**Background**

Factories feed machines from overhead busway and want a switch and fuses at each tap-off. We need a fusible bus plug switch: a three-pole fused switch in a closed box that plugs into our duct. Electricians fit it from a ladder; operators work it from the floor.

**Goals**

- Carry 60 A at 480 V AC, 60 Hz; start motors up to 30 hp; withstand 10 kA with its fuses.
- Make and break at a speed that the operator cannot slow down.
- Work by a hooked pole (10 mm hook) with a straight pull of at most 175 N, whichever long side hangs down. Survive 150 N square to the handle, even with stuck contacts.
- Open only at OFF; stay OFF while open. One padlock (7 mm shackle) locks it OFF and shut. Hold warning tags.
- Let fuses be changed without tools, with no live part in a finger's reach.
- Connect earth at least 3 mm before the phases.

**Constraints**

- Duct: phase bars 6.35 mm thick at 57 mm centres; earth bar 83 mm from the middle one. Side rails 265 mm over all and 20 mm deep, starting 46 mm behind the duct's face, on a body at most 240 mm wide. Two pairs of clamping places, 40 mm long and 296 mm apart; the outlet lies 63 mm outside one pair.
- Class H fuses, 60 A, 600 V. Load wires 14 to 2 AWG, through conduits of trade sizes 1-1/4 and 1-1/2.
- At most 500 mm long, 220 mm off the duct's face with handle, and 10 kg with fuses.
- Between phases at the load terminals: 25.4 mm through air, 50.8 mm over surfaces. Test: 2,000 V for 60 s.
- Indoors, dry.
- 1,500 a year, at a factory cost of at most 220 dollars without fuses. We are a switchgear maker with a sheet-metal shop; dedicated tooling must pay back within two years.

---

## What the pole and the ladder ask for

Three loads shape the design.

- **Current.** 60 A through every joint. I keep conductors below 2.5 A/mm².
- **The pole.** 150 N square to a 70 mm handle arm is 10.5 N m. With stuck contacts, everything from eye to blade must carry it.
- **The duct.** The plug may stand out sideways from the duct, with weight and pole pull tipping it. 175 N at 172 mm and 85 N at about 73 mm give 36 N m. Across 265 mm of rail that is 137 N, so I design each clamp for 150 N.

## Fitting switch, fuses and wires into 500 by 220

Current runs in one straight row per pole: stab, jaw, blade, fuse, lug. The box is 430 x 220 x 141 mm.

| Question | Chosen | Rejected | Why it loses |
|---|---|---|---|
| Where do the fuses go? | In line with the switch | On a deck above it | Base 20, strap 2.5, fuse axis 19 and half a ferrule 13.5 add 55 mm: about 240 mm off the duct, against 220 |
| Where does the mechanism go? | Flat above the poles, at the front wall | At the end of the row | The cam sweeps at least 73 mm: 439 + 73 = 512 mm, against 500 |
| How thick is the enclosure? | 1.5 mm | 2 mm | 0.4 m² x 0.5 mm more steel is 1.6 kg: about 10.2 kg, against 10 |
| How does the spring drive the blades? | Over centre, with free travel | Over centre, blades tied to the cam | The hand would carry the blades through 46/74 of their 32 degrees, leaving the spring only 12 |

## Taking the speed out of the operator's hand

The handle turns 75 degrees. Its drive bracket has a prong in a notch of the cam; after 18 degrees of free travel it turns the cam and compresses the main spring. That spring has 3 mm wire, 15 mm mean diameter and 12 active coils, so about 20 N/mm. Squeezed from 83 to 62 mm at dead centre, it pushes with about 430 N.

Dead centre lies at 46 of the cam's 74 degrees. The fork below the cam drives the blades, but its pin has 44 degrees of free travel in the cam's slot. The blades therefore hardly move until the spring takes over and runs ahead of the hand. Rubber buffers on the crossbar, 5 mm thick at the sides, end each throw; a stud backs them up.

Opening, the cam picks up the fork 16 degrees past centre. If the contacts stick, the prong drives cam, fork and blades directly. With the blades still home the handle stops 11 degrees short of OFF, so it cannot show a false OFF.

Spring torque peaks 32 degrees before centre: 308 N x 19.9 mm = 6.1 N m. The two eyes stand on opposite edges of the arm, so the lever to a straight pull is at least about 50 mm there, whichever long side hangs down: 122 N before friction. With both on one edge, switching OFF with the hinge side down would leave only 30 mm: 200 N.

## Keeping fingers from what stays live

Stab bars and jaws stay live at OFF. They lie in three walled cells under an insulating arc shield. The blades enter by slots at most 8 mm wide, and gas leaves by a gap of about 4 mm toward the end wall. In each cell, five notched steel plates split and cool the arc.

The cover depends on the handle. From about 9 degrees of travel, a toe on the drive bracket lies under a keeper on the front wall. Opening the cover lifts the bracket out of the cam, and a sprung lock bar rises into a second notch, so the blades cannot be closed. A sprung catch holds the cover. Its 8 mm hole lines up with the handle's 13 mm eye at OFF, so one padlock locks both.

## Sixty amperes from bar to lug

Blades and stab bars are copper, 16 x 2.5 mm: 1.5 A/mm², or 1.9 across a rivet hole of the stab bar. The tightest piece is the jaw, with two legs of 16 x 0.8 mm: 60 / 25.6 = 2.3 A/mm². Each blade turns between a hinge post and a riveted cheek, which share its current; disc springs keep them pressed together. The earth stab stands 4 mm ahead of the phases.

## What 1,500 a year pays for

A die pays where one plug holds many of the same piece: 15 arc plates, 8 stab clips, 6 fuse clips. Most other flat and folded metal parts come from the laser and brake. The bases need moulds, as no sheet gives walls, noses and inserts in one piece.

| Pieces | Material | Process | What it asks of the shape |
|---|---|---|---|
| Box, ends, cover, wall ties | DC01, 1.5 mm | Laser, brake, spot weld, powder coat | One bend radius, lapped flanges |
| Duct brackets, clamps | S355, 2.5 mm | Laser, brake, powder coat | Inside radius 3.75 mm |
| Cam, fork, rod, catch | S355, 2.5 mm | Laser, zinc | Flat outlines |
| Handle, drive bracket, keeper, shelf, lock bar | C45, 2.5 mm | Laser, brake, harden to 30 HRC, zinc | Inside radius 3.75 mm; screws and rivets, no welds |
| Bars, blades, posts, cheeks, straps | Copper, 2.5 mm | Laser, brake, silver | Inside radius 2.5 mm |
| Jaws | Phosphor bronze, 0.8 mm | Laser, multi-slide, silver | Inside radius 1.6 mm |
| Stab and fuse clips | Phosphor bronze, 1.2 mm | Progressive die, silver | Strip 16 mm wide |
| Arc plates | DC01, 1.5 mm | Blanking die, zinc | One flat outline |
| Bases, crossbar | Bakelite; BMC | Compression moulding | 1 degree of draft, moulded-in inserts |
| Arc shield, chute cheeks | GPO-3, 1.5 mm | Routing | Round-ended slots; a laser would char edges that then track |
| Studs and pins | C10C | Turning, zinc | Soft tails for staking |
| Lugs | 6061-T6 | Sawn extrusion, drilled, tinned | One section |

The rest is simple: a turned hub, a sawn arm sleeve, coiled springs, moulded rubber buffers, a laser-cut stop pad and a die-cut label. Fuses, continuous hinge, closing plugs, shoulder screws, disc springs, brass inserts, washers and fasteners are bought.

## Building it from the floor up

1. Weld end walls, brackets and bond stud to the box; paint, with the earth contacts masked. Fit catch and earth parts.
2. Rivet jaws and clips to their bars, posts and straps. Join blades, posts and crossbar.
3. Screw these to the line base, stand the chutes in it and screw the shield on top; fit straps and lugs to the load base. Screw both bases into the box from below.
4. Build the mechanism on its shelf, with the main spring squeezed in a fixture. Screw shelf and keeper to the front wall.
5. Fit fuses, closing plugs, clamps and bonding wire. Rivet the finished cover on by its hinge.

## Where it meets the brief and where it does not

| Target | Verdict |
|---|---|
| 60 A, 480 V, 30 hp | To be tested; highest density 2.3 A/mm² |
| 10 kA with fuses | To be tested |
| Speed free of the hand | Making: met by the free travel; past centre the cam runs 74 - 46 = 28 degrees, and the notch leaves it 18 + 19 = 37. Breaking: missed over the cam's last 9 degrees, where it must push the handle along; the contacts have parted by then. The cam's notch needs 18 + 9 = 27 degrees of free travel, and the handle a longer swing. To be tested with worn, dry contacts |
| Pole pull, 175 N | About 145 N with friction, whichever long side hangs down; to be tested. With both eyes on one edge of the arm, the hinge side down would take about 240 N, which puts about 180 N on a clamp; the eye away from the padlock stands on the other edge, which gives it the 50 mm lever of the other side: 240 x 30 / 50 = 144 N |
| 150 N square to the handle | Handle arm about 240 MPa, drive bracket about 340 MPa in shear, both in hardened C45; whole chain to be tested |
| Cover, padlock and tags | Met: keeper, lock bar, 8 mm padlock hole, two tag holes. The lock bar is of hardened C45, like the handle, as S355 would leave it a thin margin against a forced cam; its strength is to be tested |
| Fuse change | Met: fuses pull straight up; openings to live cells 8 mm at most |
| Earth first by 3 mm | 4 mm with the plug square to the duct, but not shown for a tilted one: earth and the far phase stand 83 + 57 = 140 mm apart, so 0.4 degrees uses up the 1 mm to spare. The tilt that the duct allows must be worked out before release, and the earth stab lengthened to suit |
| Duct, fuses, conduits, wires | Met: 266 mm between brackets for 265 mm of rail, pairs 296 mm apart, stabs 63 mm outside one pair; 141.2 mm between stops for 139.7 mm fuses; entries of 44 and 50 mm; 8.5 mm lug bore for 2 AWG, about 7.4 mm thick. But missed for 3 and 2 AWG through the smaller conduit |
| 500 mm long | Met: 439 mm |
| 220 mm off the duct | Met: about 185 mm |
| 10 kg | Met: 8.62 kg with fuses |
| 25.4 mm through air | Met: lugs 39 mm apart, with a barrier between |
| 50.8 mm over surfaces | Met: between the poles, sills 6 mm thick and 8 mm high run 18 mm past strap and lug, which makes 2 x 24.4 + 6 = 55 mm round their ends, and as much over their tops. The barrier alone would leave about 40 mm round its end; run on at full height, it would stand in the wires' way |
| 2,000 V for 60 s | To be tested |
| Indoors, dry | Met: steel painted or plated, but for springs, shims, shoulder screws and some washers; no gasket |
| 220 dollars, tooling payback | Not costed; served by laser-cut parts, with press dies for metal only for the repeated clips and plates. Factory cost, and the payback of each mould and die at 1,500 a year, must be worked out before release |

Four weak spots remain:

- Nothing but the operator prevents plugging in or pulling off at ON. An interlock must block both unless the handle is at OFF; it will add parts and cost.
- Fingers are kept out only with the plug on the duct and each entry filled, by a conduit or by its steel closing plug. Both entries leave the factory closed; one that the electrician opens and doesn't use must be closed again.
- The lugs stand 76.5 mm from the end wall, so 3 and 2 AWG wires can make one bend only, from the larger entry. Can the buyer live with that?
- The spring alone may not free badly dry contacts; then the hand must pull them open. The main spring must be sized for their measured friction, which adds to the pole's pull; about 30 N is left for that, so the pull must be tested with the final spring.

The model that follows has no interlock yet, nor the wider notch, the longer swing or a spring sized by test. Next:

1. Add the interlock; no release without it, as it protects people.
2. Settle notch, swing and spring, then test; these hold up release too.
3. Put the wire question to the buyer now; release waits for the answer, as the brief asks for wires up to 2 AWG.
4. Work out the tilt that the duct allows and lengthen the earth stab to suit; work out factory cost and tooling payback. Release waits for these too.

design.py (build123d, millimetres) builds the pieces and their assembly, and ends with product, the parts list, where each made piece names the folder of its shop programs. Its other words: bodies: what moves as one, the first standing still; joins: how the copies of a body hold; joints: a tree, each at 0 in the pose drawn; after: joints that move first; holds_by: the pair that keeps a setting, or hand, or load; stops: copies that meet at the end of a range; followers: pushed along until they touch; springs: their two ends; order: each copy with the way it comes from, and how far; show: about six seconds of the product at work; along: threaded on before the wire is fixed; pushed: stays until it is moved on; bends: pressed aside as the other moves; yearly: how many are made in a year; spec: the ratings, loads, sizes and flows of such a product; turn: leaves its place by turning; tools: tool points with their payload; harnesses: wires and cables with their ends, holds and runs, cut to length. Part 1 of 2:

FILE: design.py
"""Fusible bus plug: 60 A, 480 V, three poles, quick make and break."""
from math import atan2, cos, degrees, hypot, radians, sin, tan

from build123d import *


# Stock and fasteners
SHEET, PLATE, COPPER, LEAF, CLIP_T, BOARD = 1.5, 2.5, 2.5, 0.8, 1.2, 1.5
KNEE = 2 * COPPER  # outside radius of a bend in copper
PLATE_R = 1.5 * PLATE  # inside radius of a bend in C45 or S355
SMALL_RIVET, RIVET, RIVET_PLAY = 3, 4, 0.2
INSERT_D, INSERT_L, SCREW_L = 7, 11, 10  # closed brass inserts and their M5 screws
M4_HOLE, M5_HOLE, M6_HOLE, CLINCH_HOLE = 4.5, 5.5, 6.6, 8.7
WAVE_T, CONE_T = 0.5, 1.2  # DIN 137 and DIN 6796 washers are drawn flat
STUD_D, STUD_HOLE, STUD_SLOT, COLLAR_D = 8, 8.25, 8.6, 12
STUD_TAIL, PIN_TAIL, TAIL_PLAY = 5, 6.5, 0.15  # the pins take the cam's blow
UPSET, UPSET_H, STUD_TIP, STUD_CHAMFER, END_PLAY = 1.5, 2, 1.5, 0.3, 0.2
GROOVE_D, GROOVE_W, ECLIP_T = 6, 0.75, 0.7  # DIN 6799

# Box and cover
LENGTH, WIDTH, DEPTH, STAND = 430, 220, 141, 75
FLOOR, RIM, TOP = STAND + SHEET, STAND + DEPTH, STAND + DEPTH + SHEET
FRONT, WALL = -WIDTH / 2, -WIDTH / 2 + SHEET  # outer and inner face of the front wall
END_FLANGE = 16
CONDUITS = [(115, 126, 44), (180, 115, 50)]  # x, z, d: NEMA 250 trade sizes 1-1/4 and 1-1/2
LOCKNUT_SEAT = 63  # for a 1-1/2 conduit locknut
COVER_L, COVER_W, LIP = 439, WIDTH + 4 * SHEET, 15
LABEL_AT, LABEL = (-166, -20), (64, 150, 0.25)
HINGE_L, HINGE_LEAF, KNUCKLE, KNUCKLES, HINGE_PIN = 400, 16, 6, 25, 3
HINGE_Y, HINGE_Z = WIDTH / 2 + KNUCKLE / 2, TOP - LIP - KNUCKLE / 2 - 0.5
HINGE_HOLES, COVER_SWING = [(x, -9) for x in range(-175, 176, 50)], 178
TIE_XS, TIE_W, TIE_GAP = (-134, -30), 20, 0.3  # wall ties
EARTH_STUD = (72, 132)
BOX_BOND, COVER_BOND, BOND_L, BOND_FLANGE, RING_T = (175, 175), (5, 75), 10, 1, 1
BOND_WIRE_D, MOUNT_OFFSET, MOUNT_H = 4.6, 40, 4.5

# Brackets: the side rails of the maker's own duct, 265 over all, slide between the straps, and four clamps hook behind them
CLAMP_X, HOOK_X, BRACKET_W, BRACKET_Y, BRACKET_FOOT, BRACKET_END = -109, 187, 37, 135.5, 52.5, 10
GUIDE_PITCH, GUIDE_W, GUIDE_TOP, GUIDE_END = 27, 3.5, 64, 33
HOOK_HOLE_D, HOOK_HOLE_Z, SIGHT_WINDOW = 5, 51, (18, 15)
CLAMP_Z, CLAMP_TOP, TOE, TOE_SLOPE = 32, 47, 14, 10

# Poles; heights count from the deck of the bases, but those of the stab and nose tips from the floor
POLE_PITCH, STAB_X, STAB_TIP, NOSE_TIP = 57, -172, 10, 30
POLES, BETWEEN = (-POLE_PITCH, 0, POLE_PITCH), (-POLE_PITCH / 2, POLE_PITCH / 2)
BASE_H, BASE_W, BASE_WALL, SKIRT, BOSS_D, DRAFT = 20, 172, 4, 12, 12, 1
DECK = FLOOR + BASE_H
CONTACT_W, STRAP_W, RIVET_PITCH = 16, 18, 7
TAB_W, TAB_SCREW = 20, 14  # side feet of stab bar, post and blade
STAB_RIVETS, STAB_END = (-31, -40), -45
NOSE, CHIMNEY = (23, 20), (19.2, 16)
JAW_X, JAW_H, JAW_GAP = -153, 24, 2
CLIP_PRELOAD = 1.5  # free, each leg of a jaw or fuse clip leans in by so many degrees more than drawn
PIVOT_X, PIVOT_H, PIVOT_HOLE = -84, 44, 6.2
PIVOT_D, PIVOT_L, DISCS = 6, 12, 7  # the shoulder's length squeezes the disc springs by 1.1, to 105 N
PIVOT_Z = DECK + PIVOT_H
BLADE_L, BLADE_SWING = 82, 32  # blades, hinges and the mechanism's pins get contact grease
OVERRUN = 4  # the buffers give so many degrees as they take up a throw
LEAN = BLADE_SWING / 2
BAR_R, BAR_W, BAR_H, BAR_L = 20.5, 18, 14, 130  # crossbar
ARM_Y, ARM_D, SLEEVE_R, SLEEVE_L, SLEEVE_T = -14, 14, 48, 14, 1
BUFFER_W, BUFFER_T, BUFFER_BAND, LAND = 10, 5, 2, (16, 12)
STAB_SCREWS, POST_SCREWS = [(STAB_X, -TAB_SCREW), (-137, 0)], [(-59, 0), (-44, 0)]
FUSE_X, FUSE_L, FERRULE_D, CLIP_GAP, STOP_GAP = 37, 139.7, 27, 108, 141.2  # UL 248-6 and 4248-6, Class H, 60 A, 600 V
FUSE_H = 19  # its axis above the straps
CLIP_XS = (FUSE_X - (CLIP_GAP + CONTACT_W) / 2, FUSE_X + (CLIP_GAP + CONTACT_W) / 2)
LUG_X, TANG_END, TANG_T, BARREL_X, BARREL_L, LUG_H = 115.5, -7, 4, 14, 15, 21  # tang and barrel count from the lug's screw
WIRE_D, WIRE_H = 8.5, 8.5  # 14 to 2 AWG
WIRE_SCREW_L, DOG_D, DOG_L = 16, 5.5, 4  # the dog point comes within 1 of the bore's floor
LINE_BASE, LOAD_BASE = (-208, -13), (72, 156)  # ends
LOAD_WALL_L, SILL_T, SILL_H = 54, 6, 8  # the sills run on past the load base's walls, low enough for wires to cross
LINE_FEET = [(x, y) for x in (-188, -26) for y in (-74, 74)]
LOAD_FEET = [(x, y) for x in (99, 129) for y in (-74, 74)]
BARRIER_T, BARRIER_H, LOW_BARRIER_H, STOP_H = 5, 80, 42, 26
GUARD_X, GUARD_Y, BLADE_SLOT, BLADE_SILL, LOAD_GUARD_Y = -126, 80.5, 8, 16, 77.5
CHUTE_X, CHUTE_L, CHUTE_W, TONGUE = -171, 42, 22, 10
CHUTE_HS = [37 + 8 * i for i in range(5)]
CHEEK_LEGS, CHEEK_Y, SOCKET, POCKET = (-19, 35), (CHUTE_W + BOARD) / 2, (TONGUE + 0.5, BOARD + 0.5), 2.2
STAKE_W, STAKE_H = 13, 1.25
SHIELD_X, SHIELD_L, SHIELD_W = -159, 80, 167
SHIELD_SCREWS = [(x, y) for x in (-186, GUARD_X) for y in BETWEEN]
EARTH_Y, EARTH_LEAD, EARTH_RIVETS = 83, 4, (10, 17)

# Handle and snap mechanism; places count from the handle's axis
AXIS_X, AXIS_Y = -67, -82
HANDLE_SWING, CAM_SWING, FORK_SWING = 75, 74, 30
DEAD_CENTRE = 46  # opening, the cam picks up the fork 16 degrees past it, with 4.3 N m against 2.8 of greased friction
PRONG_LEAD, PRONG_LAG = 18, 19  # the handle's free travel toward ON and OFF; it cannot reach OFF with blades in the jaws
EYE_X, EYE_D, EYE_HOLE, EYE_H, HANDLE_W, RISE_X, RISE = 70, 24, 13, 17, 14, -28, 9
FLANGE_L, FLANGE_H, TAG_D, TAG_H, TAG_PITCH = 38, 19, 5, 14, 10
HEEL, PAD_L, PAD_T = 19, 25, 3
HUB_D, HUB_RIVETS, RING_D, SHIM_T, HUB_WAVE_H = 25, [(-6, 0), (6, 0)], 35, 1, 1.2
HANDLE_Z, DRIVE_Z = TOP + SHIM_T, RIM - HUB_WAVE_H
DRIVE_R, PRONG_W, KEEPER_Z, KEEPER_GAP = 22, 14, 211, 1.2
KEEPER_SCREWS, SHELF_SCREWS = [(-114, 197), (-100, 197)], [(-92, 169), (-61, 169)]  # x, z on the front wall
KEEPER_THREAD, SHELF_THREAD, WALL_SCREW_L = 4, 5, 6  # set with threadlocker
SHELF_Z, CAM_Z, CAM_R, LOBE_R, CRANK_R, STOP_R, ANCHOR = 182, 195, 25, 34, 30, 22, 120
PICKUP_R, PICKUP_ANGLE, FORK_SLANT, FORK_SLOT, WEB = 38, 105, 46, (15, 16), 6
CRANK_COLLAR, CRANK_EYE, ROD_L, ROD_W, ROD_SHOULDER = 1, 14, 108, 11, 28
FORK_Z = CAM_Z - CRANK_COLLAR - PLATE
ROD_Z = FORK_Z + PLATE / 2
CRANK = Vector(CRANK_R, 0).rotate(Axis.Z, 180 - DEAD_CENTRE)
ROD_SLANT = atan2(CRANK.Y, ANCHOR + CRANK.X)
MAIN_SPRING = {"wire": 3, "outer": 18, "active_coils": 12, "free_length": 83}
MAIN_SPRING["fitted_length"] = hypot(CRANK.Y, ANCHOR + CRANK.X) - ROD_SHOULDER - MAIN_SPRING["outer"] / 2 * tan(ROD_SLANT)

# Lock bar: the shut cover holds it down, clear of the cam
LOCK_X, LOCK_W, LOCK_TOOTH, LOCK_RISE, LOCK_PLAY, LOCK_SEAT, LOCK_TONGUE = 40, 10, 5, 5.5, 1, 156, 5
LOCK_SPRING = {"wire": 0.7, "outer": 8, "active_coils": 7, "free_length": 29, "fitted_length": 16}

# Catch; places count from its pivot
CATCH_X, CATCH_Z, CATCH_STOP, CATCH_COLLAR, CATCH_SWING = -11, 185, (-15, -18), 5.5, 14
CATCH_Y = WALL + CATCH_COLLAR + PLATE / 2
CATCH_NECK, CATCH_SEAT, CATCH_GAP, PADLOCK_D = (3, 21), (-31, -28), 1, 8
CATCH_SPRING = {"wire": 0.9, "outer": 9, "active_coils": 7, "free_length": 28,
                "fitted_length": SHELF_Z - PLATE - CATCH_Z - CATCH_SEAT[1]}

UP = (Align.CENTER, Align.CENTER, Align.MIN)
DOWN = (Align.CENTER, Align.CENTER, Align.MAX)
OUT, IN, FLIP = Rot(X=90), Rot(X=-90), Rot(X=180)  # they turn +z to the front, to the back and down


def polar(r, angle):
    return Vector(r, 0).rotate(Axis.Z, angle)


def span(x0, x1, y0, y1, mode=Mode.ADD):
    """A rectangle, by its edges."""
    Polygon((x0, y0), (x1, y0), (x1, y1), (x0, y1), align=None, mode=mode)


def holes(d, places, plane=Plane.XY, depth=LENGTH):
    """Round holes that reach both ways from a plane."""
    with Locations(plane), Locations(*places):
        Cylinder(d / 2, 2 * depth, mode=Mode.SUBTRACT)


def bent(plane, line, t, width, radii=None):
    """A strip bent along a centre line, half of its width to each side of the plane. Inside radii are t unless given."""
    radii = radii or [t] * (len(line) - 2)
    with BuildPart() as strip:
        with BuildSketch(plane):
            with BuildLine():
                FilletPolyline(*line, radius=[r + t / 2 for r in radii])
            trace(line_width=t)
        extrude(amount=width / 2, both=True)
    return strip.part


def arc_slot(r, start, sweep, width, mode=Mode.ADD):
    SlotArc(CenterArc((0, 0), r, start, sweep, mode=Mode.PRIVATE), width, mode=mode)


def drafted(size, places, height):
    """Moulded ribs (length, width) or bosses (diameter) that narrow away from z = 0."""
    with BuildPart() as ribs:
        with BuildSketch(), Locations(*places):
            Rectangle(*size) if isinstance(size, tuple) else Circle(size / 2)
        extrude(amount=abs(height), dir=(0, 0, height), taper=DRAFT)
    return ribs.part


def cored(size, places, z, depth):
    add(Pos(Z=z) * drafted(size, places, depth), mode=Mode.SUBTRACT)


def insert_rooms(places):
    with Locations(*places):
        Cylinder(INSERT_D / 2, INSERT_L, align=DOWN, mode=Mode.SUBTRACT)


def level(places, z, turn=Rot()):
    return [Pos(x, y, z) * turn for x, y in places]


def each_pole(places):
    return [(x, pole + y) for pole in POLES for x, y in places]


def rivet_pair(x, y=0):
    return [(x - RIVET_PITCH / 2, y), (x + RIVET_PITCH / 2, y)]


def ear(width, height, hole, radius):
    """A round-topped ear in the plane y = 0 with its bend, whose foot begins at z = 0 and points to +y."""
    with BuildPart() as lug:
        add(bent(Plane.YZ, [(radius + PLATE, PLATE / 2), (0, PLATE / 2), (0, height)], PLATE, width, [radius]))
        with BuildSketch(Plane.XZ), Locations((0, height)):
            Circle(width / 2)
            span(-width, width, -width, 0, Mode.SUBTRACT)
        extrude(amount=PLATE / 2, both=True)
        holes(hole, [(0, height)], Plane.XZ)
    return lug.part


# ---- Enclosure
def make_box():
    side, low = (WIDTH - SHEET) / 2, SHEET / 2
    front = Plane((0, FRONT, -STAND), (1, 0, 0), (0, -1, 0))
    with BuildPart() as box:
        add(bent(Plane.YZ, [(-side, DEPTH), (-side, low), (side, low), (side, DEPTH)], SHEET, LENGTH - 4 * SHEET))
        for x, z, d in CONDUITS:
            holes(d, [(x, z)], front, KNEE)
        holes(M4_HOLE, KEEPER_SCREWS, front, KNEE)
        holes(STUD_TAIL + TAIL_PLAY, [(CATCH_X + x, CATCH_Z + z) for x, z in ((0, 0), CATCH_STOP)], front, KNEE)
        holes(M5_HOLE, [EARTH_STUD, *SHELF_SCREWS], front, KNEE)
        holes(SMALL_RIVET + RIVET_PLAY, [(x, HINGE_Z + z) for x, z in HINGE_HOLES], front.offset(-WIDTH), KNEE)
        holes(SMALL_RIVET + RIVET_PLAY, [(STAB_X, EARTH_Y + y) for y in EARTH_RIVETS])
        holes(M5_HOLE, LINE_FEET + LOAD_FEET)
        with BuildSketch(), Locations(*each_pole([(STAB_X, 0)])):  # openings for the noses
            RectangleRounded(NOSE[0] + 1, NOSE[1] + 1, 1)
        extrude(amount=SHEET, mode=Mode.SUBTRACT)
    return box.part


def make_end_wall():
    """Its outer face is x = 0; three flanges lap the inside of the box."""
    mid, side, high = SHEET / 2, -WALL - SHEET / 2, DEPTH - SHEET
    with BuildPart() as wall:
        line = [(-END_FLANGE, -side), (-mid, -side), (-mid, side), (-END_FLANGE, side)]
        add(bent(Plane.XY.offset(high / 2 + SHEET), line, SHEET, high - 2 * SHEET))
        add(bent(Plane.XZ, [(-END_FLANGE, mid), (-mid, mid), (-mid, high)], SHEET, WIDTH - 6 * SHEET))
        x, z, d = CONDUITS[1]
        holes(LOCKNUT_SEAT, [(x - LENGTH / 2, z - FLOOR)], Plane.XZ.offset(side), SHEET)  # the locknut lies flat on the wall
    return wall.part


def make_cover():
    """Its top is z = 0."""
    with BuildPart() as cover:
        for plane, across, along in ((Plane.YZ, COVER_W, COVER_L), (Plane.XZ, COVER_L, COVER_W)):
            side, mid = (across - SHEET) / 2, -SHEET / 2
            add(bent(plane, [(-side, -LIP), (-side, mid), (side, mid), (side, -LIP)], SHEET, along - 4 * SHEET))
        with Locations((0, 0, -LIP)), GridLocations(0, COVER_W - SHEET, 1, 2):  # the long lips close the corners
            Box(COVER_L, SHEET, LIP - 2 * SHEET - 1, align=UP)
        holes(HUB_D + 0.2, [(AXIS_X, AXIS_Y)])
        with BuildSketch(), Locations((CATCH_X, CATCH_Y)):  # slot for the catch
            span(CATCH_NECK[0] - CATCH_GAP, CATCH_NECK[1] + 14, -4.7, PLATE / 2 + CATCH_GAP)
        extrude(amount=-SHEET, mode=Mode.SUBTRACT)
    return cover.part


def make_wall_tie():
    """Under the cover: its sloping leg drops inside the front wall and takes the mechanism's thrust"""
    knee = Vector(SHEET / 2, -SHEET / 2)
    return bent(Plane.YZ, [knee + (END_FLANGE, 0), knee, knee + polar(12, -80)], SHEET, TIE_W)


def make_label():
    with BuildPart() as label:
        with BuildSketch():
            RectangleRounded(*LABEL[:2], 4)
        extrude(amount=LABEL[2])
    return label.part


def bracket():
    """A strap with two guide slots and a hole for the clamp's nut; its outer face is y = 0, and its foot points to +y."""
    mid = PLATE / 2
    with BuildPart() as strap:
        add(bent(Plane.YZ, [(BRACKET_FOOT, STAND - mid), (mid, STAND - mid), (mid, BRACKET_END)], PLATE, BRACKET_W, [PLATE_R]))
        with BuildSketch(Plane.XZ), Locations((0, (GUIDE_TOP + GUIDE_END) / 2)), GridLocations(GUIDE_PITCH, 0, 2, 1):
            SlotOverall(GUIDE_TOP - GUIDE_END, GUIDE_W, rotation=90)
        extrude(amount=-PLATE, mode=Mode.SUBTRACT)
        holes(CLINCH_HOLE, [(0, CLAMP_Z)], Plane.XZ)
    return strap.part


def make_hook_bracket():
    with BuildPart() as hook:
        add(bracket())
        holes(HOOK_HOLE_D, [(0, HOOK_HOLE_Z)], Plane.XZ)
    return hook.part


def make_clamp_bracket():
    with BuildPart() as strap:
        add(bracket())
        with BuildSketch(Plane.XZ), Locations((0, GUIDE_TOP - SIGHT_WINDOW[1] / 2)):
            RectangleRounded(*SIGHT_WINDOW, 1.5)
        extrude(amount=-PLATE, mode=Mode.SUBTRACT)
    return strap.part


def make_clamp():
    """It lies outside its strap, with two tabs in the slots. Six turns slack, it hangs on its screw and swings clear of the
    duct's rail; tightened, its sloping toe hooks 9 behind the rail and draws the plug home."""
    tab, tab_z, slope = GUIDE_W - 0.5, GUIDE_END + 8, radians(TOE_SLOPE)
    heel = Vector(-PLATE / 2, TOE * sin(slope) + PLATE / 2 * cos(slope))
    with BuildPart() as clamp:
        add(bent(Plane.YZ, [(heel.X, GUIDE_END), heel, heel + polar(TOE, -TOE_SLOPE)], PLATE, BRACKET_W, [PLATE_R]))
        with Locations((0, heel.X, GUIDE_END)):
            Box(GUIDE_PITCH - tab - 2 * PLATE, PLATE, CLAMP_TOP - GUIDE_END, align=UP)
        with GridLocations(GUIDE_PITCH, 0, 2, 1):
            add(bent(Plane.YZ, [(heel.X, GUIDE_END), (heel.X, tab_z), (10, tab_z)], PLATE, tab, [PLATE_R]))
        holes(M6_HOLE, [(0, CLAMP_Z)], Plane.XZ)
    return clamp.part


def make_earth_bar():
    """Under the floor; its pair of stab clips grips the duct's earth bar before the phases meet theirs"""
    deck = DECK - EARTH_LEAD - STAND
    with BuildPart() as bar:
        add(bent(Plane.YZ, [(EARTH_RIVETS[1] + 6, -COPPER / 2), (0, -COPPER / 2), (0, deck + STAB_END)], COPPER, CONTACT_W))
        holes(SMALL_RIVET + RIVET_PLAY, [(0, y) for y in EARTH_RIVETS])
        holes(SMALL_RIVET + RIVET_PLAY, [(0, deck + z) for z in STAB_RIVETS], Plane.XZ)
    return bar.part


# ---- Insulators
LINE_INSERTS = level(LINE_FEET, -BASE_H, FLIP) + level(each_pole(STAB_SCREWS + POST_SCREWS), 0) + level(SHIELD_SCREWS, BARRIER_H)
LOAD_INSERTS = level(LOAD_FEET, -BASE_H, FLIP) + level(each_pole([(LUG_X, 0)]), 0)
BAR_INSERTS = level(each_pole([(0, -TAB_SCREW)]), BAR_R, FLIP)


def base(ends, feet, screws, rivets, stop_x):
    """A skirted deck (z = 0) on four feet, with fuse stops. Closed bosses keep live inserts from the floor."""
    long, middle, gate = ends[1] - ends[0], [(sum(ends) / 2, 0)], STRAP_W + 0.6
    with BuildPart() as deck:
        add(drafted((long, BASE_W), middle, -SKIRT))
        cored((long - 2 * BASE_WALL, BASE_W - 2 * BASE_WALL), middle, -SKIRT, SKIRT - BASE_WALL)
        add(drafted(BOSS_D, feet, -BASE_H))
        add(drafted(BOSS_D, each_pole(screws), -INSERT_L - BASE_WALL))
        add(drafted((BASE_WALL, POLE_PITCH - gate), [(stop_x, y) for y in BETWEEN], STOP_H))
        add(drafted((BASE_WALL, 12), [(stop_x, s * (POLE_PITCH + gate / 2 + 6)) for s in (-1, 1)], STOP_H))
        cored((2 * RIVET_PITCH, RIVET_PITCH), each_pole(rivets), 0, -POCKET)
    return deck.part


def chimneys():
    """The passages for the stabs, through the noses."""
    return drafted(CHIMNEY, each_pole([(STAB_X, 0)]), NOSE_TIP - DECK)


def make_line_base():
    """What stays live at OFF lies in three walled cells under the shield, which vent toward the end wall."""
    start, end = LINE_BASE[0] + 1, LINE_BASE[1] - 1
    back = start + BARRIER_T / 2
    rivets = [(JAW_X, 0), (PIVOT_X, -TAB_SCREW), (CLIP_XS[0], 0)]
    flank = [Vector(BAR_W / 2 + BUFFER_T, r).rotate(Axis.Z, -LEAN) for r in (BAR_R - 5, BAR_R + 30)]
    with BuildPart() as line:
        add(base(LINE_BASE, LINE_FEET, STAB_SCREWS + POST_SCREWS, rivets, FUSE_X - (STOP_GAP + BASE_WALL) / 2))
        add(drafted(NOSE, each_pole([(STAB_X, 0)]), NOSE_TIP - DECK))
        add(chimneys(), mode=Mode.SUBTRACT)
        add(drafted((BARRIER_T, SHIELD_W), [(back, 0), (GUARD_X, 0)], BARRIER_H))
        add(drafted((GUARD_X - back + 3, BARRIER_T), [((back + GUARD_X) / 2, s * GUARD_Y) for s in (-1, 1)], BARRIER_H))
        add(drafted((end - start - 1, BARRIER_T), [((start + end + 1) / 2, y) for y in BETWEEN], BARRIER_H))
        cored((2 * BARRIER_T, BLADE_SLOT), each_pole([(GUARD_X, 0)]), BARRIER_H, BLADE_SILL - BARRIER_H)  # too narrow for a finger
        add(drafted(BOSS_D + 2, SHIELD_SCREWS, BARRIER_H))
        add(drafted(LAND, [(PIVOT_X + s * 24, y) for s in (-1, 1) for y in BETWEEN], BARRIER_H))
        with BuildSketch(Plane.XZ):
            with Locations((PIVOT_X, PIVOT_H)):  # the crossbar's buffers land on this notch's flanks
                Polygon(*flank, *[(-p.X, p.Y) for p in reversed(flank)], align=None)
            Polygon((PIVOT_X + 33, BARRIER_H), (PIVOT_X + 50, LOW_BARRIER_H), (end, LOW_BARRIER_H), (end, BARRIER_H), align=None)
        extrude(amount=BASE_W, both=True, mode=Mode.SUBTRACT)
        cored(SOCKET, each_pole([(CHUTE_X + x, s * CHEEK_Y) for x in CHEEK_LEGS for s in (-1, 1)]), 0, -POCKET)
        insert_rooms(LINE_INSERTS)
    return line.part


def make_load_base():
    long, middle = LOAD_BASE[1] - LOAD_BASE[0] - 2, sum(LOAD_BASE) / 2
    stop_x, mouth = FUSE_X + (STOP_GAP + BASE_WALL) / 2, LUG_X + BARREL_X + BARREL_L / 2
    walls = [(middle, y) for y in (-LOAD_GUARD_Y, *BETWEEN, LOAD_GUARD_Y)]  # the outer two keep the load wires off clips and lugs
    ribs = each_pole([((stop_x + mouth) / 2, s * ((STRAP_W + BASE_WALL) / 2 + 0.15)) for s in (-1, 1)])
    with BuildPart() as load:
        add(base(LOAD_BASE, LOAD_FEET, [(LUG_X, 0)], [(CLIP_XS[1], 0)], stop_x))
        add(drafted((LOAD_WALL_L, BARRIER_T), walls, LOW_BARRIER_H))
        add(drafted((long, SILL_T), [(middle, y) for y in BETWEEN], SILL_H))  # 55 over surfaces from pole to pole
        add(drafted((mouth - stop_x, BASE_WALL), ribs, 8))  # lug and strap fit between them; they take the wire screw's torque
        insert_rooms(LOAD_INSERTS)
    return load.part


def make_crossbar():
    """About the blades' axis, at the middle pole."""
    top = BAR_R + BAR_H
    with BuildPart() as bar:
        add(Pos(Z=BAR_R) * drafted((BAR_W, BAR_L), [(0, -TAB_SCREW)], BAR_H))
        add(Pos(Z=top) * drafted(ARM_D, [(0, ARM_Y)], SLEEVE_R - top))
        fillet(bar.edges().filter_by(GeomType.CIRCLE).sort_by(Axis.Z)[0], 1.5)
        add(Pos(Z=SLEEVE_R) * drafted(ARM_D - 2 * SLEEVE_T - 0.05, [(0, ARM_Y)], SLEEVE_L))
        cored((2 * BAR_W, BUFFER_W + 0.2), [(0, y) for y in BETWEEN], top, -BUFFER_BAND)  # waists for the buffers
        insert_rooms(BAR_INSERTS)
    return bar.part


def make_arm_sleeve():
    """Steel over the crossbar's arm, where the fork bears."""
    return ring(ARM_D - 2 * SLEEVE_T, ARM_D, SLEEVE_L)


def make_buffer():
    """A band of 70 Shore A round the crossbar, with two thick sides, which end each throw."""
    with BuildPart() as band:
        with BuildSketch():
            RectangleRounded(BAR_W + 2 * BUFFER_T, BAR_H + BUFFER_BAND, 1)
            Rectangle(BAR_W, BAR_H - BUFFER_BAND, mode=Mode.SUBTRACT)
        extrude(amount=BUFFER_W / 2, both=True)
    return band.part


def make_chute_cheek():
    """Flat: x counts from the chute's middle, y up from the deck."""
    left, right = CHEEK_LEGS
    with BuildPart() as cheek:
        with BuildSketch():
            span(left, right, 8, BARRIER_H)
            for x in CHEEK_LEGS:  # legs stand in the deck, and their tops in the shield
                span(x - TONGUE / 2, x + TONGUE / 2, -POCKET, BARRIER_H + BOARD)
            with Locations(*[(0, h + SHEET / 2) for h in CHUTE_HS]):
                SlotOverall(TONGUE + 1.2, SHEET + 0.2, mode=Mode.SUBTRACT)
        extrude(amount=BOARD / 2, both=True)
    return cheek.part


def make_arc_plate(staked=True):
    """A notched steel splitter; its two tongues are spread outside the cheeks."""
    across = CHUTE_W + 2 * BOARD
    with BuildPart() as plate:
        with BuildSketch() as outline:
            RectangleRounded(CHUTE_L, CHUTE_W, 1)
            Rectangle(TONGUE, across if staked else across + 2 * STAKE_H * STAKE_W / TONGUE)
            Polygon((0, -2.5), (CHUTE_L / 2, -6), (CHUTE_L / 2, 6), (0, 2.5), align=None, mode=Mode.SUBTRACT)
            fillet(outline.vertices().filter_by_position(Axis.X, -1, 1), 2)
            if staked:
                with GridLocations(0, across + STAKE_H, 1, 2):
                    Rectangle(STAKE_W, STAKE_H)
        extrude(amount=SHEET)
    return plate.part


def make_arc_shield():
    with BuildPart() as shield:
        with BuildSketch():
            RectangleRounded(SHIELD_L, SHIELD_W, 3)
            with Locations(*each_pole([(CHUTE_X + x - SHIELD_X, s * CHEEK_Y) for x in CHEEK_LEGS for s in (-1, 1)])):
                SlotCenterToCenter(*SOCKET, mode=Mode.SUBTRACT)
        extrude(amount=BOARD)
        holes(M5_HOLE, [(x - SHIELD_X, y) for x, y in SHIELD_SCREWS])
    return shield.part


# ---- Current path, from the stab to the lug
def make_stab_clip():
    """One of a pair that spreads over a 6.35 mm bus bar; heights count from the deck."""
    root, tip = (COPPER + CLIP_T) / 2, STAB_TIP - DECK
    with BuildPart() as clip:
        line = [(root, STAB_RIVETS[0] + 5), (root, STAB_END - 1), (5, tip + 25), (1.7, tip + 8), (5.5, tip)]
        add(bent(Plane.YZ, line, CLIP_T, CONTACT_W, [4, 4, 4]))
        holes(SMALL_RIVET + RIVET_PLAY, [(0, z) for z in STAB_RIVETS], Plane.XZ)
    return clip.part


def make_stab_bar():
    """The bar hangs in its nose; its step lies on the deck and carries the jaw"""
    jaw = JAW_X - STAB_X
    screws = [(x - STAB_X, y) for x, y in STAB_SCREWS]
    with BuildPart() as bar:
        add(bent(Plane.YZ, [(0, STAB_END), (0, COPPER / 2), (-TAB_W, COPPER / 2)], COPPER, CONTACT_W))
        with BuildSketch():
            span(0, jaw + CONTACT_W / 2, -TAB_W, -KNEE)
            span(jaw - CONTACT_W / 2, screws[1][0] + 7, -STRAP_W / 2, STRAP_W / 2)
        extrude(amount=COPPER)
        holes(M5_HOLE, screws)
        holes(SMALL_RIVET + RIVET_PLAY, rivet_pair(jaw))
        holes(SMALL_RIVET + RIVET_PLAY, [(0, z) for z in STAB_RIVETS], Plane.XZ)
    return bar.part


def spring_clip(half, radii, t):
    """A U of spring strip on two rivets, from the right half of its centre line."""
    with BuildPart() as clip:
        line = [(-x, z) for x, z in reversed(half)] + half
        add(bent(Plane.YZ, line, t, CONTACT_W, radii[::-1] + radii))
        holes(SMALL_RIVET + RIVET_PLAY, rivet_pair(0), depth=2 * t)
    return clip.part


def make_jaw():
    """Its lips stand closer than the blade is thick"""
    return spring_clip([(6, LEAF / 2), ((JAW_GAP + LEAF) / 2 - 0.2, JAW_H), (4.5, JAW_H + 5)], [2 * LEAF] * 2, LEAF)


def make_blade():
    """About its pivot; the tab on top takes the crossbar"""
    tab = BAR_R - COPPER / 2
    with BuildPart() as blade:
        with BuildSketch(Plane.XZ) as outline:
            span(-BLADE_L, 0, -CONTACT_W / 2, CONTACT_W / 2)
            fillet(outline.vertices().group_by(Axis.X)[0], 3)
            Circle(CONTACT_W / 2)
        extrude(amount=COPPER / 2, both=True)
        add(bent(Plane.YZ, [(0, 0), (0, tab), (-TAB_W, tab)], COPPER, CONTACT_W))
        holes(PIVOT_HOLE, [(0, 0)], Plane.XZ)
        holes(M5_HOLE, [(0, -TAB_SCREW)])
    return blade.part


def make_hinge_post():
    """The ear lies against the blade; the strap runs on to the fuse clip"""
    clip = CLIP_XS[0] - PIVOT_X
    with BuildPart() as post:
        add(Pos(Y=COPPER) * Rot(Z=180) * ear(STRAP_W, PIVOT_H, PIVOT_HOLE, COPPER))
        with BuildSketch():
            span(-STRAP_W / 2, 28, -TAB_W, COPPER - KNEE)
            span(STRAP_W / 2 + COPPER, clip + CONTACT_W / 2, -STRAP_W / 2, STRAP_W / 2)
        extrude(amount=COPPER)
        holes(M5_HOLE, [(x - PIVOT_X, y) for x, y in POST_SCREWS])
        holes(SMALL_RIVET + RIVET_PLAY, rivet_pair(clip) + rivet_pair(0, -TAB_SCREW))
    return post.part


def make_hinge_cheek():
    """Riveted on the post's foot, it lies against the blade's other side and takes half of the current"""
    with BuildPart() as cheek:
        add(Pos(Y=-COPPER) * Rot(Z=180) * ear(STRAP_W, PIVOT_H - COPPER, PIVOT_HOLE, COPPER))
        with BuildSketch():
            span(-STRAP_W / 2, STRAP_W / 2, -TAB_W, -COPPER - KNEE)
        extrude(amount=COPPER)
        holes(SMALL_RIVET + RIVET_PLAY, rivet_pair(0, -TAB_SCREW))
    return cheek.part


def make_fuse_clip():
    """Each leg wraps the ferrule from below its middle to above it, then flares"""
    below, above, r = 22, 10, (FERRULE_D + CLIP_T) / 2
    belly = Vector(0, FUSE_H) + polar(r / cos(radians(below + above) / 2), (above - below) / 2)
    heel = belly.X - (belly.Y - CLIP_T / 2) * tan(radians(below))
    throat = belly + polar(6.5, 90 + above)
    lip = throat + polar(6, 60)
    half = [(heel, CLIP_T / 2)] + [(p.X, p.Y) for p in (belly, throat, lip)]
    return spring_clip(half, [3 * CLIP_T, FERRULE_D / 2, 2 * CLIP_T], CLIP_T)


def make_load_strap():
    """About the lug's screw"""
    clip = CLIP_XS[1] - LUG_X
    with BuildPart() as strap:
        with BuildSketch() as outline:
            span(clip - CONTACT_W / 2, BARREL_X + BARREL_L / 2, -STRAP_W / 2, STRAP_W / 2)
            fillet(outline.vertices(), 1.5)
        extrude(amount=COPPER)
        holes(M5_HOLE, [(0, 0)])
        holes(SMALL_RIVET + RIVET_PLAY, rivet_pair(clip))
    return strap.part


def lug_section():
    near, far = BARREL_X - BARREL_L / 2, BARREL_X + BARREL_L / 2
    return [(TANG_END, 0), (far, 0), (far, LUG_H), (near, LUG_H), (near, TANG_T), (TANG_END, TANG_T)]


def make_lug():
    """A slice of extrusion. One screw from above clamps its tang and the strap on an insert; the wire lies on a whole floor"""
    with BuildPart() as lug:
        with BuildSketch(Plane.XZ):
            Polygon(*lug_section(), align=None)
        extrude(amount=STRAP_W / 2, both=True)
        holes(WIRE_D, [(0, WIRE_H)], Plane.YZ)
        holes(8, [(BARREL_X, 0)], Plane.XY.offset(LUG_H), LUG_H - WIRE_H)
        holes(M5_HOLE, [(0, 0)])
    return lug.part


# ---- Handle and mechanism
def make_handle():
    reach, eye_y = EYE_X + EYE_D / 2, -(HANDLE_W / 2 + PLATE_R + PLATE / 2)
    flange_y, mid = -(RING_D + PLATE) / 2, PLATE / 2
    knee = Vector(RISE_X, mid)
    raised = Pos(RISE_X, 0, mid) * Rot(Y=RISE) * Pos(-RISE_X, 0, -mid)
    eye = ear(EYE_D, EYE_H, EYE_HOLE, PLATE_R)
    with BuildPart() as handle:
        add(bent(Plane.XZ, [knee + polar(reach + RISE_X, 180 - RISE), knee, (reach, mid)], PLATE, HANDLE_W, [PLATE_R]))
        add([Pos(EYE_X, eye_y) * eye, raised * Pos(-EYE_X, -eye_y) * Rot(Z=180) * eye])  # on opposite edges, for equal levers
        with BuildSketch():
            Circle(RING_D / 2)
            span(-RING_D, RING_D, -RING_D, 0, Mode.SUBTRACT)
            span(-HEEL, 0, 0, HEEL)  # this heel meets the stop at OFF
        extrude(amount=PLATE)
        add(bent(Plane.YZ, [(0, mid), (flange_y, mid), (flange_y, FLANGE_H)], PLATE, FLANGE_L, [PLATE_R]))  # for lockout tags
        fillet(handle.edges().filter_by(Axis.Y).filter_by_position(Axis.Z, FLANGE_H - 0.1, FLANGE_H + 0.1), 2)
        holes(TAG_D, [(s * TAG_PITCH / 2, TAG_H) for s in (-1, 1)], Plane.XZ)
        holes(RIVET + RIVET_PLAY, HUB_RIVETS)
    return handle.part


def make_handle_stop():
    """A pad on the cover, about the handle's axis: the heel meets its end at OFF, and the arm its slanted side at ON"""
    swing = radians(HANDLE_SWING)
    side = [((y * cos(swing) - HANDLE_W / 2) / sin(swing), y) for y in (HEEL, HEEL + PAD_L)]
    with BuildPart() as pad:
        with BuildSketch():
            Polygon((-HEEL, HEEL), *side, (-HEEL, HEEL + PAD_L), align=None)
        extrude(amount=PAD_T)
    return pad.part


def make_hub():
    """It turns in the cover, between handle and drive bracket"""
    with BuildPart() as hub:
        Cylinder((HUB_D - 0.2) / 2, HANDLE_Z - DRIVE_Z, align=UP)
        holes(RIVET + RIVET_PLAY, HUB_RIVETS)
    return hub.part


def make_drive_bracket():
    """Its top is z = 0. The front leg turns the cam; the toe of the back leg swings under the keeper"""
    side, half, mid = DRIVE_R - PLATE / 2, PRONG_W / 2, -PLATE / 2
    prong, toe = CAM_Z - DRIVE_Z - 4, KEEPER_Z - PLATE - DRIVE_Z - KEEPER_GAP
    with BuildPart() as drive:
        add(bent(Plane.YZ, [(-side, prong), (-side, mid), (side, mid), (side, toe - 6)], PLATE, PRONG_W, [PLATE_R] * 2))
        chamfer(drive.edges().filter_by(Axis.Y).group_by(Axis.Z)[0], 3)  # finds the cam's notch as the cover shuts
        with BuildSketch():
            Circle(RING_D / 2)
            Rectangle(RING_D, 2 * (DRIVE_R - PLATE - PLATE_R - 1.5), mode=Mode.INTERSECT)
        extrude(amount=-PLATE)
        with BuildSketch(Plane.XZ.offset(-side)) as foot:
            span(-21, -half, toe - 6, toe)
            fillet(foot.vertices().group_by(Axis.X)[0], 1.5)
        extrude(amount=PLATE / 2, both=True)
        holes(RIVET + RIVET_PLAY, HUB_RIVETS)
    return drive.part


def on_wall(screws, top):
    return [(x - AXIS_X, z - top) for x, z in screws]


def make_keeper():
    """An angle on the front wall, top at z = 0, that holds the cover down unless the handle is at OFF"""
    screws = on_wall(KEEPER_SCREWS, KEEPER_Z)
    left, right, leg, mid = screws[0][0] - 8, -12, WALL - AXIS_Y + PLATE / 2, -PLATE / 2
    with BuildPart() as keeper:
        add(bent(Plane.YZ.offset((left + right) / 2), [(leg, -22), (leg, mid), (16, mid)], PLATE, right - left, [PLATE_R]))
        with BuildSketch():
            span(-DRIVE_R - 2.5, 0, -13, 13)  # room for the drive bracket's leg
            span(-DRIVE_R + 1, 0, 0, DRIVE_R)
        extrude(amount=-PLATE, mode=Mode.SUBTRACT)
        holes(KEEPER_THREAD, screws, Plane.XZ)
    return keeper.part


def make_shelf():
    """An angle that carries cam and fork, guides the lock bar and seats all three springs; its top is z = 0"""
    screws = on_wall(SHELF_SCREWS, SHELF_Z)
    left, right, back = 10 - ANCHOR, screws[1][0] + 8, LOCK_X + 18
    leg, mid, rod, low = WALL - AXIS_Y + PLATE / 2, -PLATE / 2, ROD_Z - SHELF_Z, LOCK_SEAT - SHELF_Z
    seat_x, seat_y = CATCH_X + CATCH_SEAT[0] - AXIS_X, CATCH_Y - AXIS_Y
    with BuildPart() as shelf:
        add(bent(Plane.YZ.offset((left + right) / 2), [(leg, -21), (leg, mid), (0, mid)], PLATE, right - left, [PLATE_R]))
        add(bent(Plane.XZ, [(0, mid), (-ANCHOR + mid, mid), (-ANCHOR + mid, rod + 10)], PLATE, 26, [PLATE_R]))
        add(bent(Plane.XZ, [(0, mid), (back, mid), (back, low + mid), (LOCK_X - 7, low + mid)], PLATE, 18, [PLATE_R] * 2))
        with BuildSketch():
            span(-right, right, 0, STOP_R + 10)
            span(0, seat_x + 7, seat_y + 2, -4)
            span(right + PLATE, seat_x + 7, seat_y - 5.5, -4)
            span(seat_x - 5.7, seat_x + 3.2, seat_y - 2.2, seat_y + 2.2, Mode.SUBTRACT)  # for the catch's tongue
        extrude(amount=-PLATE)
        with Locations((-ANCHOR, 0, rod)):
            Box(2 * KNEE, ROD_W + 2, PLATE + 1, mode=Mode.SUBTRACT)
        for z, wide in ((0, LOCK_W), (low, LOCK_TONGUE)):
            with Locations((LOCK_X, 0, z)):
                Box(wide + 0.4, PLATE + 0.4, PLATE, align=DOWN, mode=Mode.SUBTRACT)
        holes(STUD_TAIL + TAIL_PLAY, [(0, 0), (0, STOP_R)])
        holes(SHELF_THREAD, screws, Plane.XZ)
    return shelf.part


def free_travel(r, start, sweep):
    """A curved slot whose ends meet a stud, and whose sides stay clear of it."""
    end = degrees((STUD_SLOT - STUD_HOLE) / 2 / r)
    arc_slot(r, start - end, 2 * end - sweep, STUD_SLOT, Mode.SUBTRACT)


def make_cam():
    """Free travel in the notch lets the spring outrun the hand; in the outer slot it leaves the fork still till then"""
    with BuildPart() as cam:
        with BuildSketch():
            Circle(CAM_R)
            arc_slot(LOBE_R - WEB, 180 - DEAD_CENTRE, DEAD_CENTRE - 200, 2 * WEB)
            arc_slot(PICKUP_R, PICKUP_ANGLE, FORK_SWING - CAM_SWING, STUD_D + 2 * WEB)
            with Locations(CRANK):
                Circle(CRANK_EYE / 2)
            free_travel(PICKUP_R, PICKUP_ANGLE, CAM_SWING - FORK_SWING)
            free_travel(STOP_R, 90 + OVERRUN, CAM_SWING + 2 * OVERRUN)
            span(LOBE_R - LOCK_TOOTH, LOBE_R + 1, -PLATE, 2 * PLATE, Mode.SUBTRACT)  # for the lock bar's tooth
            with Locations(Rot(Z=-PRONG_LAG), Rot(), Rot(Z=PRONG_LEAD)):
                span(-PRONG_W / 2, PRONG_W / 2, -CAM_R - 1, 2 * PLATE - DRIVE_R, Mode.SUBTRACT)
        extrude(amount=PLATE)
        holes(STUD_HOLE, [(0, 0)])
        holes(PIN_TAIL + TAIL_PLAY, [CRANK])
    return cam.part


def make_fork():
    """Under the cam, on the same studs. Its slot works the crossbar's arm, slanted for most leverage at the jaws"""
    arm = Vector(PIVOT_X - AXIS_X + (ROD_Z - PIVOT_Z) * tan(radians(LEAN)), ARM_Y - AXIS_Y)
    long, wide = FORK_SLOT
    with BuildPart() as fork:
        with BuildSketch() as outline:
            Polygon((-10, -10), (10, -10), (24, 19), (12, 45), (12, arm.Y), (-14, arm.Y), (-18, 35), (-11, 27), align=None)
            fillet(outline.vertices(), WEB)
            with Locations(Pos(arm) * Rot(Z=FORK_SLANT) * Pos(long / 2 - 1, -0.5)):
                SlotCenterToCenter(long, wide + 2 * WEB)
                SlotCenterToCenter(long, wide, mode=Mode.SUBTRACT)
            free_travel(STOP_R, 90 + OVERRUN, FORK_SWING + 2 * OVERRUN)
        extrude(amount=PLATE)
        holes(STUD_HOLE, [(0, 0)])
        holes(PIN_TAIL + TAIL_PLAY, [polar(PICKUP_R, PICKUP_ANGLE)])
    return fork.part


def make_lock_bar():
    """Flat, with y up from the cam. As the cover opens, its tooth rises into the cam's notch until the step meets the cam"""
    half, tooth = LOCK_W / 2, LOBE_R - LOCK_TOOTH + 0.5 - LOCK_X
    heel, seat = SHELF_Z + LOCK_PLAY - CAM_Z, LOCK_SEAT - CAM_Z
    with BuildPart() as bar:
        with BuildSketch() as outline:
            span(-half, half, seat + LOCK_SPRING["fitted_length"], RIM - CAM_Z)
            fillet(outline.vertices().group_by(Axis.Y)[-1], 3)
            span(tooth, 0, heel, -PLATE)
            span(tooth - 3.5, 0, heel, -LOCK_RISE)
            span(-LOCK_TONGUE / 2, LOCK_TONGUE / 2, seat - PLATE - LOCK_RISE - 1, heel)
        extrude(amount=PLATE / 2, both=True)
    return bar.part


def make_spring_rod():
    """About its eye; the stem slides through the shelf's ear"""
    with BuildPart() as rod:
        with BuildSketch() as outline:
            span(-ROD_L, 0, -ROD_W / 2, ROD_W / 2)
            fillet(outline.vertices().group_by(Axis.X)[0], 3)
            with Locations((WEB / 2 - ROD_SHOULDER, 0)):
                Rectangle(WEB, MAIN_SPRING["outer"])
            Circle(CRANK_EYE / 2)
        extrude(amount=PLATE / 2, both=True)
        holes(STUD_HOLE, [(0, 0)])
    return rod.part


def make_catch():
    """Flat, about its pivot: a ramped hook"""
    (left, right), (x, z), hook = CATCH_NECK, CATCH_SEAT, TOP + CATCH_GAP - CATCH_Z
    padlock = (AXIS_X + EYE_X - CATCH_X, HANDLE_Z + EYE_H - (EYE_HOLE - PADLOCK_D) / 2 - CATCH_Z)
    with BuildPart() as catch:
        with BuildSketch() as outline:
            Polygon((right, hook + 22), (left + 2, hook + 22), (left - 7, hook), (left, hook), (left, 18), (-9, 4), (-22, -14), (-25, z),
                    (x - 6, z), (x - 6, z - 8), (-8, z - 8), (right, 8), align=None)
            fillet(outline.vertices(), 0.6)
            span(x - 2.25, x + 2.25, z, 1)
            arc_slot(hypot(*CATCH_STOP), degrees(atan2(*CATCH_STOP[::-1])), CATCH_SWING, STUD_HOLE, Mode.SUBTRACT)
        extrude(amount=PLATE / 2, both=True)
        holes(STUD_HOLE, [(0, 0)])
        holes(PADLOCK_D, [padlock])  # wholly in line with the handle's eye: one padlock through both locks OFF and shut
    return catch.part


def stud(tail, grip, collar, staked, journal=PLATE):
    """A tail that is riveted into a sheet below z = 0, a collar, and a journal with an E-clip groove"""
    groove = collar + journal + END_PLAY
    with BuildPart() as pin:
        Cylinder(STUD_D / 2, groove + ECLIP_T + STUD_TIP, align=UP)
        chamfer(pin.edges().sort_by(Axis.Z)[-1], STUD_CHAMFER)
        Cylinder(COLLAR_D / 2, collar, align=UP)
        with Locations((0, 0, groove)):
            Cylinder(STUD_D, GROOVE_W, align=UP, mode=Mode.SUBTRACT)
            Cylinder(GROOVE_D / 2, GROOVE_W, align=UP)
        Cylinder(tail / 2, grip if staked else grip + UPSET_H * UPSET ** 2, align=DOWN)
        if staked:
            with Locations((0, 0, -grip)):
                Cylinder(UPSET * tail / 2, UPSET_H, align=DOWN)
    return pin.part


def make_cam_stud(staked=True):
    return stud(STUD_TAIL, PLATE, FORK_Z - SHELF_Z, staked, CAM_Z + PLATE - FORK_Z)


def make_crank_pin(staked=True):
    return stud(PIN_TAIL, PLATE, CRANK_COLLAR, staked)


def make_catch_stud(staked=True):
    return stud(STUD_TAIL, SHEET, CATCH_COLLAR, staked)


def ring(bore, outer, height):
    with BuildPart() as tube:
        Cylinder(outer / 2, height, align=UP)
        holes(bore, [(0, 0)])
    return tube.part


def coil(spring):
    return ring(spring["outer"] - 2 * spring["wire"], spring["outer"], spring["fitted_length"])


def make_main_spring():
    return coil(MAIN_SPRING)


def make_catch_spring():
    return coil(CATCH_SPRING)


def make_lock_spring():
    return coil(LOCK_SPRING)


# ---- Bought parts
def make_fuse():
    with BuildPart() as fuse:
        Cylinder(25.4 / 2, FUSE_L, rotation=(0, 90, 0))
        with GridLocations(FUSE_L - CONTACT_W, 0, 2, 1):
            Cylinder(FERRULE_D / 2, CONTACT_W, rotation=(0, 90, 0))
    return fuse.part


def make_hinge_leaf(side):
    """About the pin, which runs along x and is fast in the lower leaf (side -1)."""
    pitch = HINGE_L / KNUCKLES
    with BuildPart() as leaf:
        with BuildSketch(Plane.YZ):
            Circle(KNUCKLE / 2)
            span(-KNUCKLE / 2, SHEET - KNUCKLE / 2, *sorted((0, side * HINGE_LEAF)))
        extrude(amount=HINGE_L / 2, both=True)
        with GridLocations(2 * pitch, 0, (KNUCKLES + side) // 2, 1):
            Box(pitch + 0.15, KNUCKLE + 0.4, KNUCKLE + 0.4, mode=Mode.SUBTRACT)
        if side > 0:
            holes(HINGE_PIN + 0.1, [(0, 0)], Plane.YZ)
        else:
            Cylinder(HINGE_PIN / 2, HINGE_L, rotation=(0, 90, 0))
            holes(SMALL_RIVET + RIVET_PLAY, HINGE_HOLES, Plane.XZ)
    return leaf.part


def make_rivet(d, grip):
    with BuildPart() as rivet:
        with BuildSketch(Plane.XZ):
            with Locations((0, 0), (0, -grip)):
                Ellipse(0.875 * d, 0.6 * d)
            span(-d, d, -grip, 0, Mode.SUBTRACT)
            span(0, d / 2, -grip, 0)
            split(bisect_by=Plane.YZ)
        revolve(axis=Axis.Z)
    return rivet.part


def make_pan_screw(d, length, head_d, head_h):
    with BuildPart() as screw:
        Cylinder(head_d / 2, head_h, align=UP)
        fillet(screw.edges().sort_by(Axis.Z)[-1], head_h / 2)
        Cylinder(d / 2, length, align=DOWN)
        with Locations(Pos(Z=head_h), Pos(Z=head_h) * Rot(Z=90)):
            Box(d, d / 5, head_h, mode=Mode.SUBTRACT)
    return screw.part


def hexagon(flats, height):
    with BuildPart() as prism:
        with BuildSketch():
            RegularPolygon(flats / 2, 6, major_radius=False)
        extrude(amount=height)
    return prism.part


def make_pivot_bolt():
    """ISO 7379; the nut is tightened on the shoulder's end, z = 0."""
    with BuildPart() as bolt:
        Cylinder(PIVOT_D / 2, PIVOT_L, align=UP)
        Cylinder(3.9 / 2, 2.4, align=DOWN)
        with Locations((0, 0, -2.4)):
            Cylinder(5 / 2, 7.1, align=DOWN)
        with Locations((0, 0, PIVOT_L + 4.5)):
            Cylinder(5, 4.5, align=DOWN)
            add(hexagon(3, -2.4), mode=Mode.SUBTRACT)
    return bolt.part


def make_disc_stack():
    """Discs in series, as squeezed; an outer edge stands on z = 0."""
    t, high = 0.35, (PIVOT_L - 3 * COPPER) / DISCS
    with BuildPart() as stack:
        with BuildSketch(Plane.XZ):
            for n in range(DISCS):
                a, b, c, d = (6.25, 6.05, 3.3, 3.1)[::(-1) ** n]
                section = [(a, 0), (a, t), (b, t), (c, high), (d, high), (d, high - t), (c, high - t), (b, 0)]
                with Locations((0, n * high)):
                    Polygon(*section[::(-1) ** n], align=None)
        revolve(axis=Axis.Z)
    return stack.part


def make_insert():
    """Its mouth is z = 0; the knurl is left off"""
    with BuildPart() as insert:
        Cylinder(INSERT_D / 2, INSERT_L, align=DOWN)
        holes(5, [(0, 0)], depth=SCREW_L)
    return insert.part


def make_nut(d, flats, height):
    with BuildPart() as nut:
        add(hexagon(flats, height))
        holes(d, [(0, 0)])
    return nut.part


def make_clamp_nut():
    with BuildPart() as nut:
        add([ring(6, 11, 4), FLIP * ring(6, CLINCH_HOLE, 0.9)])
    return nut.part


def make_bond_stud():
    with BuildPart() as pin:
        Cylinder(6.5 / 2, BOND_FLANGE, align=UP)
        Cylinder(5 / 2, BOND_L, align=UP)
        chamfer(pin.edges().sort_by(Axis.Z)[-1], 0.5)
    return pin.part


def make_tie_mount():
    with BuildPart() as mount:
        Box(19, 19, 1.5, align=UP)
        Box(8, 6, MOUNT_H, align=UP)
        with Locations((0, 0, 1.5)):
            Box(4, 6, 1.8, align=UP, mode=Mode.SUBTRACT)
    return mount.part


def make_closing_plug(d):
    """For a conduit entry. Its flange lies on the wall's outer face, z = 0, and the bead on its skirt snaps in behind"""
    with BuildPart() as plug:
        Cylinder(d / 2 + 4, 1, align=UP)
        Cylinder(d / 2 - 0.1, 4, align=DOWN)
        with Locations((0, 0, -SHEET)):
            Cylinder(d / 2 + 0.4, 1, align=DOWN)
        Cylinder(d / 2 - 1.1, 4, align=DOWN, mode=Mode.SUBTRACT)
    return plug.part


def make_wire_screw():
    with BuildPart() as screw:
        Cylinder(4, WIRE_SCREW_L - DOG_L, align=DOWN)
        Cylinder(DOG_D / 2, WIRE_SCREW_L, align=DOWN)
        add(hexagon(4, -4), mode=Mode.SUBTRACT)
    return screw.part


def make_e_clip():
    with BuildPart() as clip:
        add(ring(GROOVE_D, 12, ECLIP_T))
        with Locations((GROOVE_D, 0)):
            Box(2 * GROOVE_D, 5, 2, mode=Mode.SUBTRACT)
    return clip.part


def make_hub_wave_washer():
    t = 0.4
    wave = (HUB_WAVE_H - t) / 2
    rims = [Edge.make_spline([polar(d / 2, a) + (0, 0, wave + wave * cos(radians(3 * a))) for a in range(0, 360, 10)], periodic=True)
            for d in (HUB_D + 0.3, RING_D)]
    with BuildPart() as washer:
        extrude(Face.make_surface_from_curves(*rims), amount=t, dir=(0, 0, 1))
    return washer.part


# ---- Places
ROTOR = Pos(PIVOT_X, 0, PIVOT_Z) * Rot(Y=LEAN)
ROD = Pos(AXIS_X + CRANK.X, AXIS_Y + CRANK.Y, ROD_Z) * Rot(Z=degrees(ROD_SLANT))
SPRING_ENDS = [(ROD * Pos(X=-ROD_SHOULDER - s)).position for s in (0, MAIN_SPRING["fitted_length"])]
BONDS = [Pos(BOX_BOND[0], -WALL, BOX_BOND[1]) * OUT * Rot(Z=180), Pos(*COVER_BOND, RIM) * FLIP]  # the earth wire leaves each along x
CATCH_SPRING_AT = Vector(CATCH_X + CATCH_SEAT[0], CATCH_Y, CATCH_Z + CATCH_SEAT[1])
LOCK_SPRING_AT = Vector(AXIS_X + LOCK_X, AXIS_Y, LOCK_SEAT)
PICKUP = Pos(AXIS_X, AXIS_Y) * Pos(polar(PICKUP_R, PICKUP_ANGLE))
STABS = level(each_pole([(STAB_X, 0)]), DECK) + [Pos(STAB_X, EARTH_Y, DECK - EARTH_LEAD)]  # three phases and earth


def on_axis(z):
    return Pos(AXIS_X, AXIS_Y, z)


def copies(piece, places, z, turn=Rot()):
    return [at * piece for at in level(places, z, turn)]


def poles(piece, x, z, y=0, turn=Rot()):
    return copies(piece, each_pole([(x, y)]), z, turn)


def both_sides(piece, xs=(CLAMP_X, HOOK_X), place=Pos()):
    return [Pos(x, 0) * Rot(Z=a) * Pos(0, -BRACKET_Y) * place * piece for x in xs for a in (0, 180)]

if __name__ == "__main__":
    pad = DECK + COPPER
    earth = Pos(EARTH_STUD[0], WALL, EARTH_STUD[1])
    end_wall, stab_clip, cheek, arc_plate = make_end_wall(), make_stab_clip(), make_chute_cheek(), make_arc_plate()
    cam_stud, catch_stud, e_clip = make_cam_stud(), make_catch_stud(), make_e_clip()
    screw, insert, crank_pin = make_pan_screw(5, SCREW_L, 9.5, 3.7), make_insert(), make_crank_pin()
    assembly = Compound(children=[
        Pos(Z=STAND) * make_box(),  # Box-1
        *[Rot(Z=a) * Pos(LENGTH / 2, 0, FLOOR) * end_wall for a in (0, 180)],  # End wall
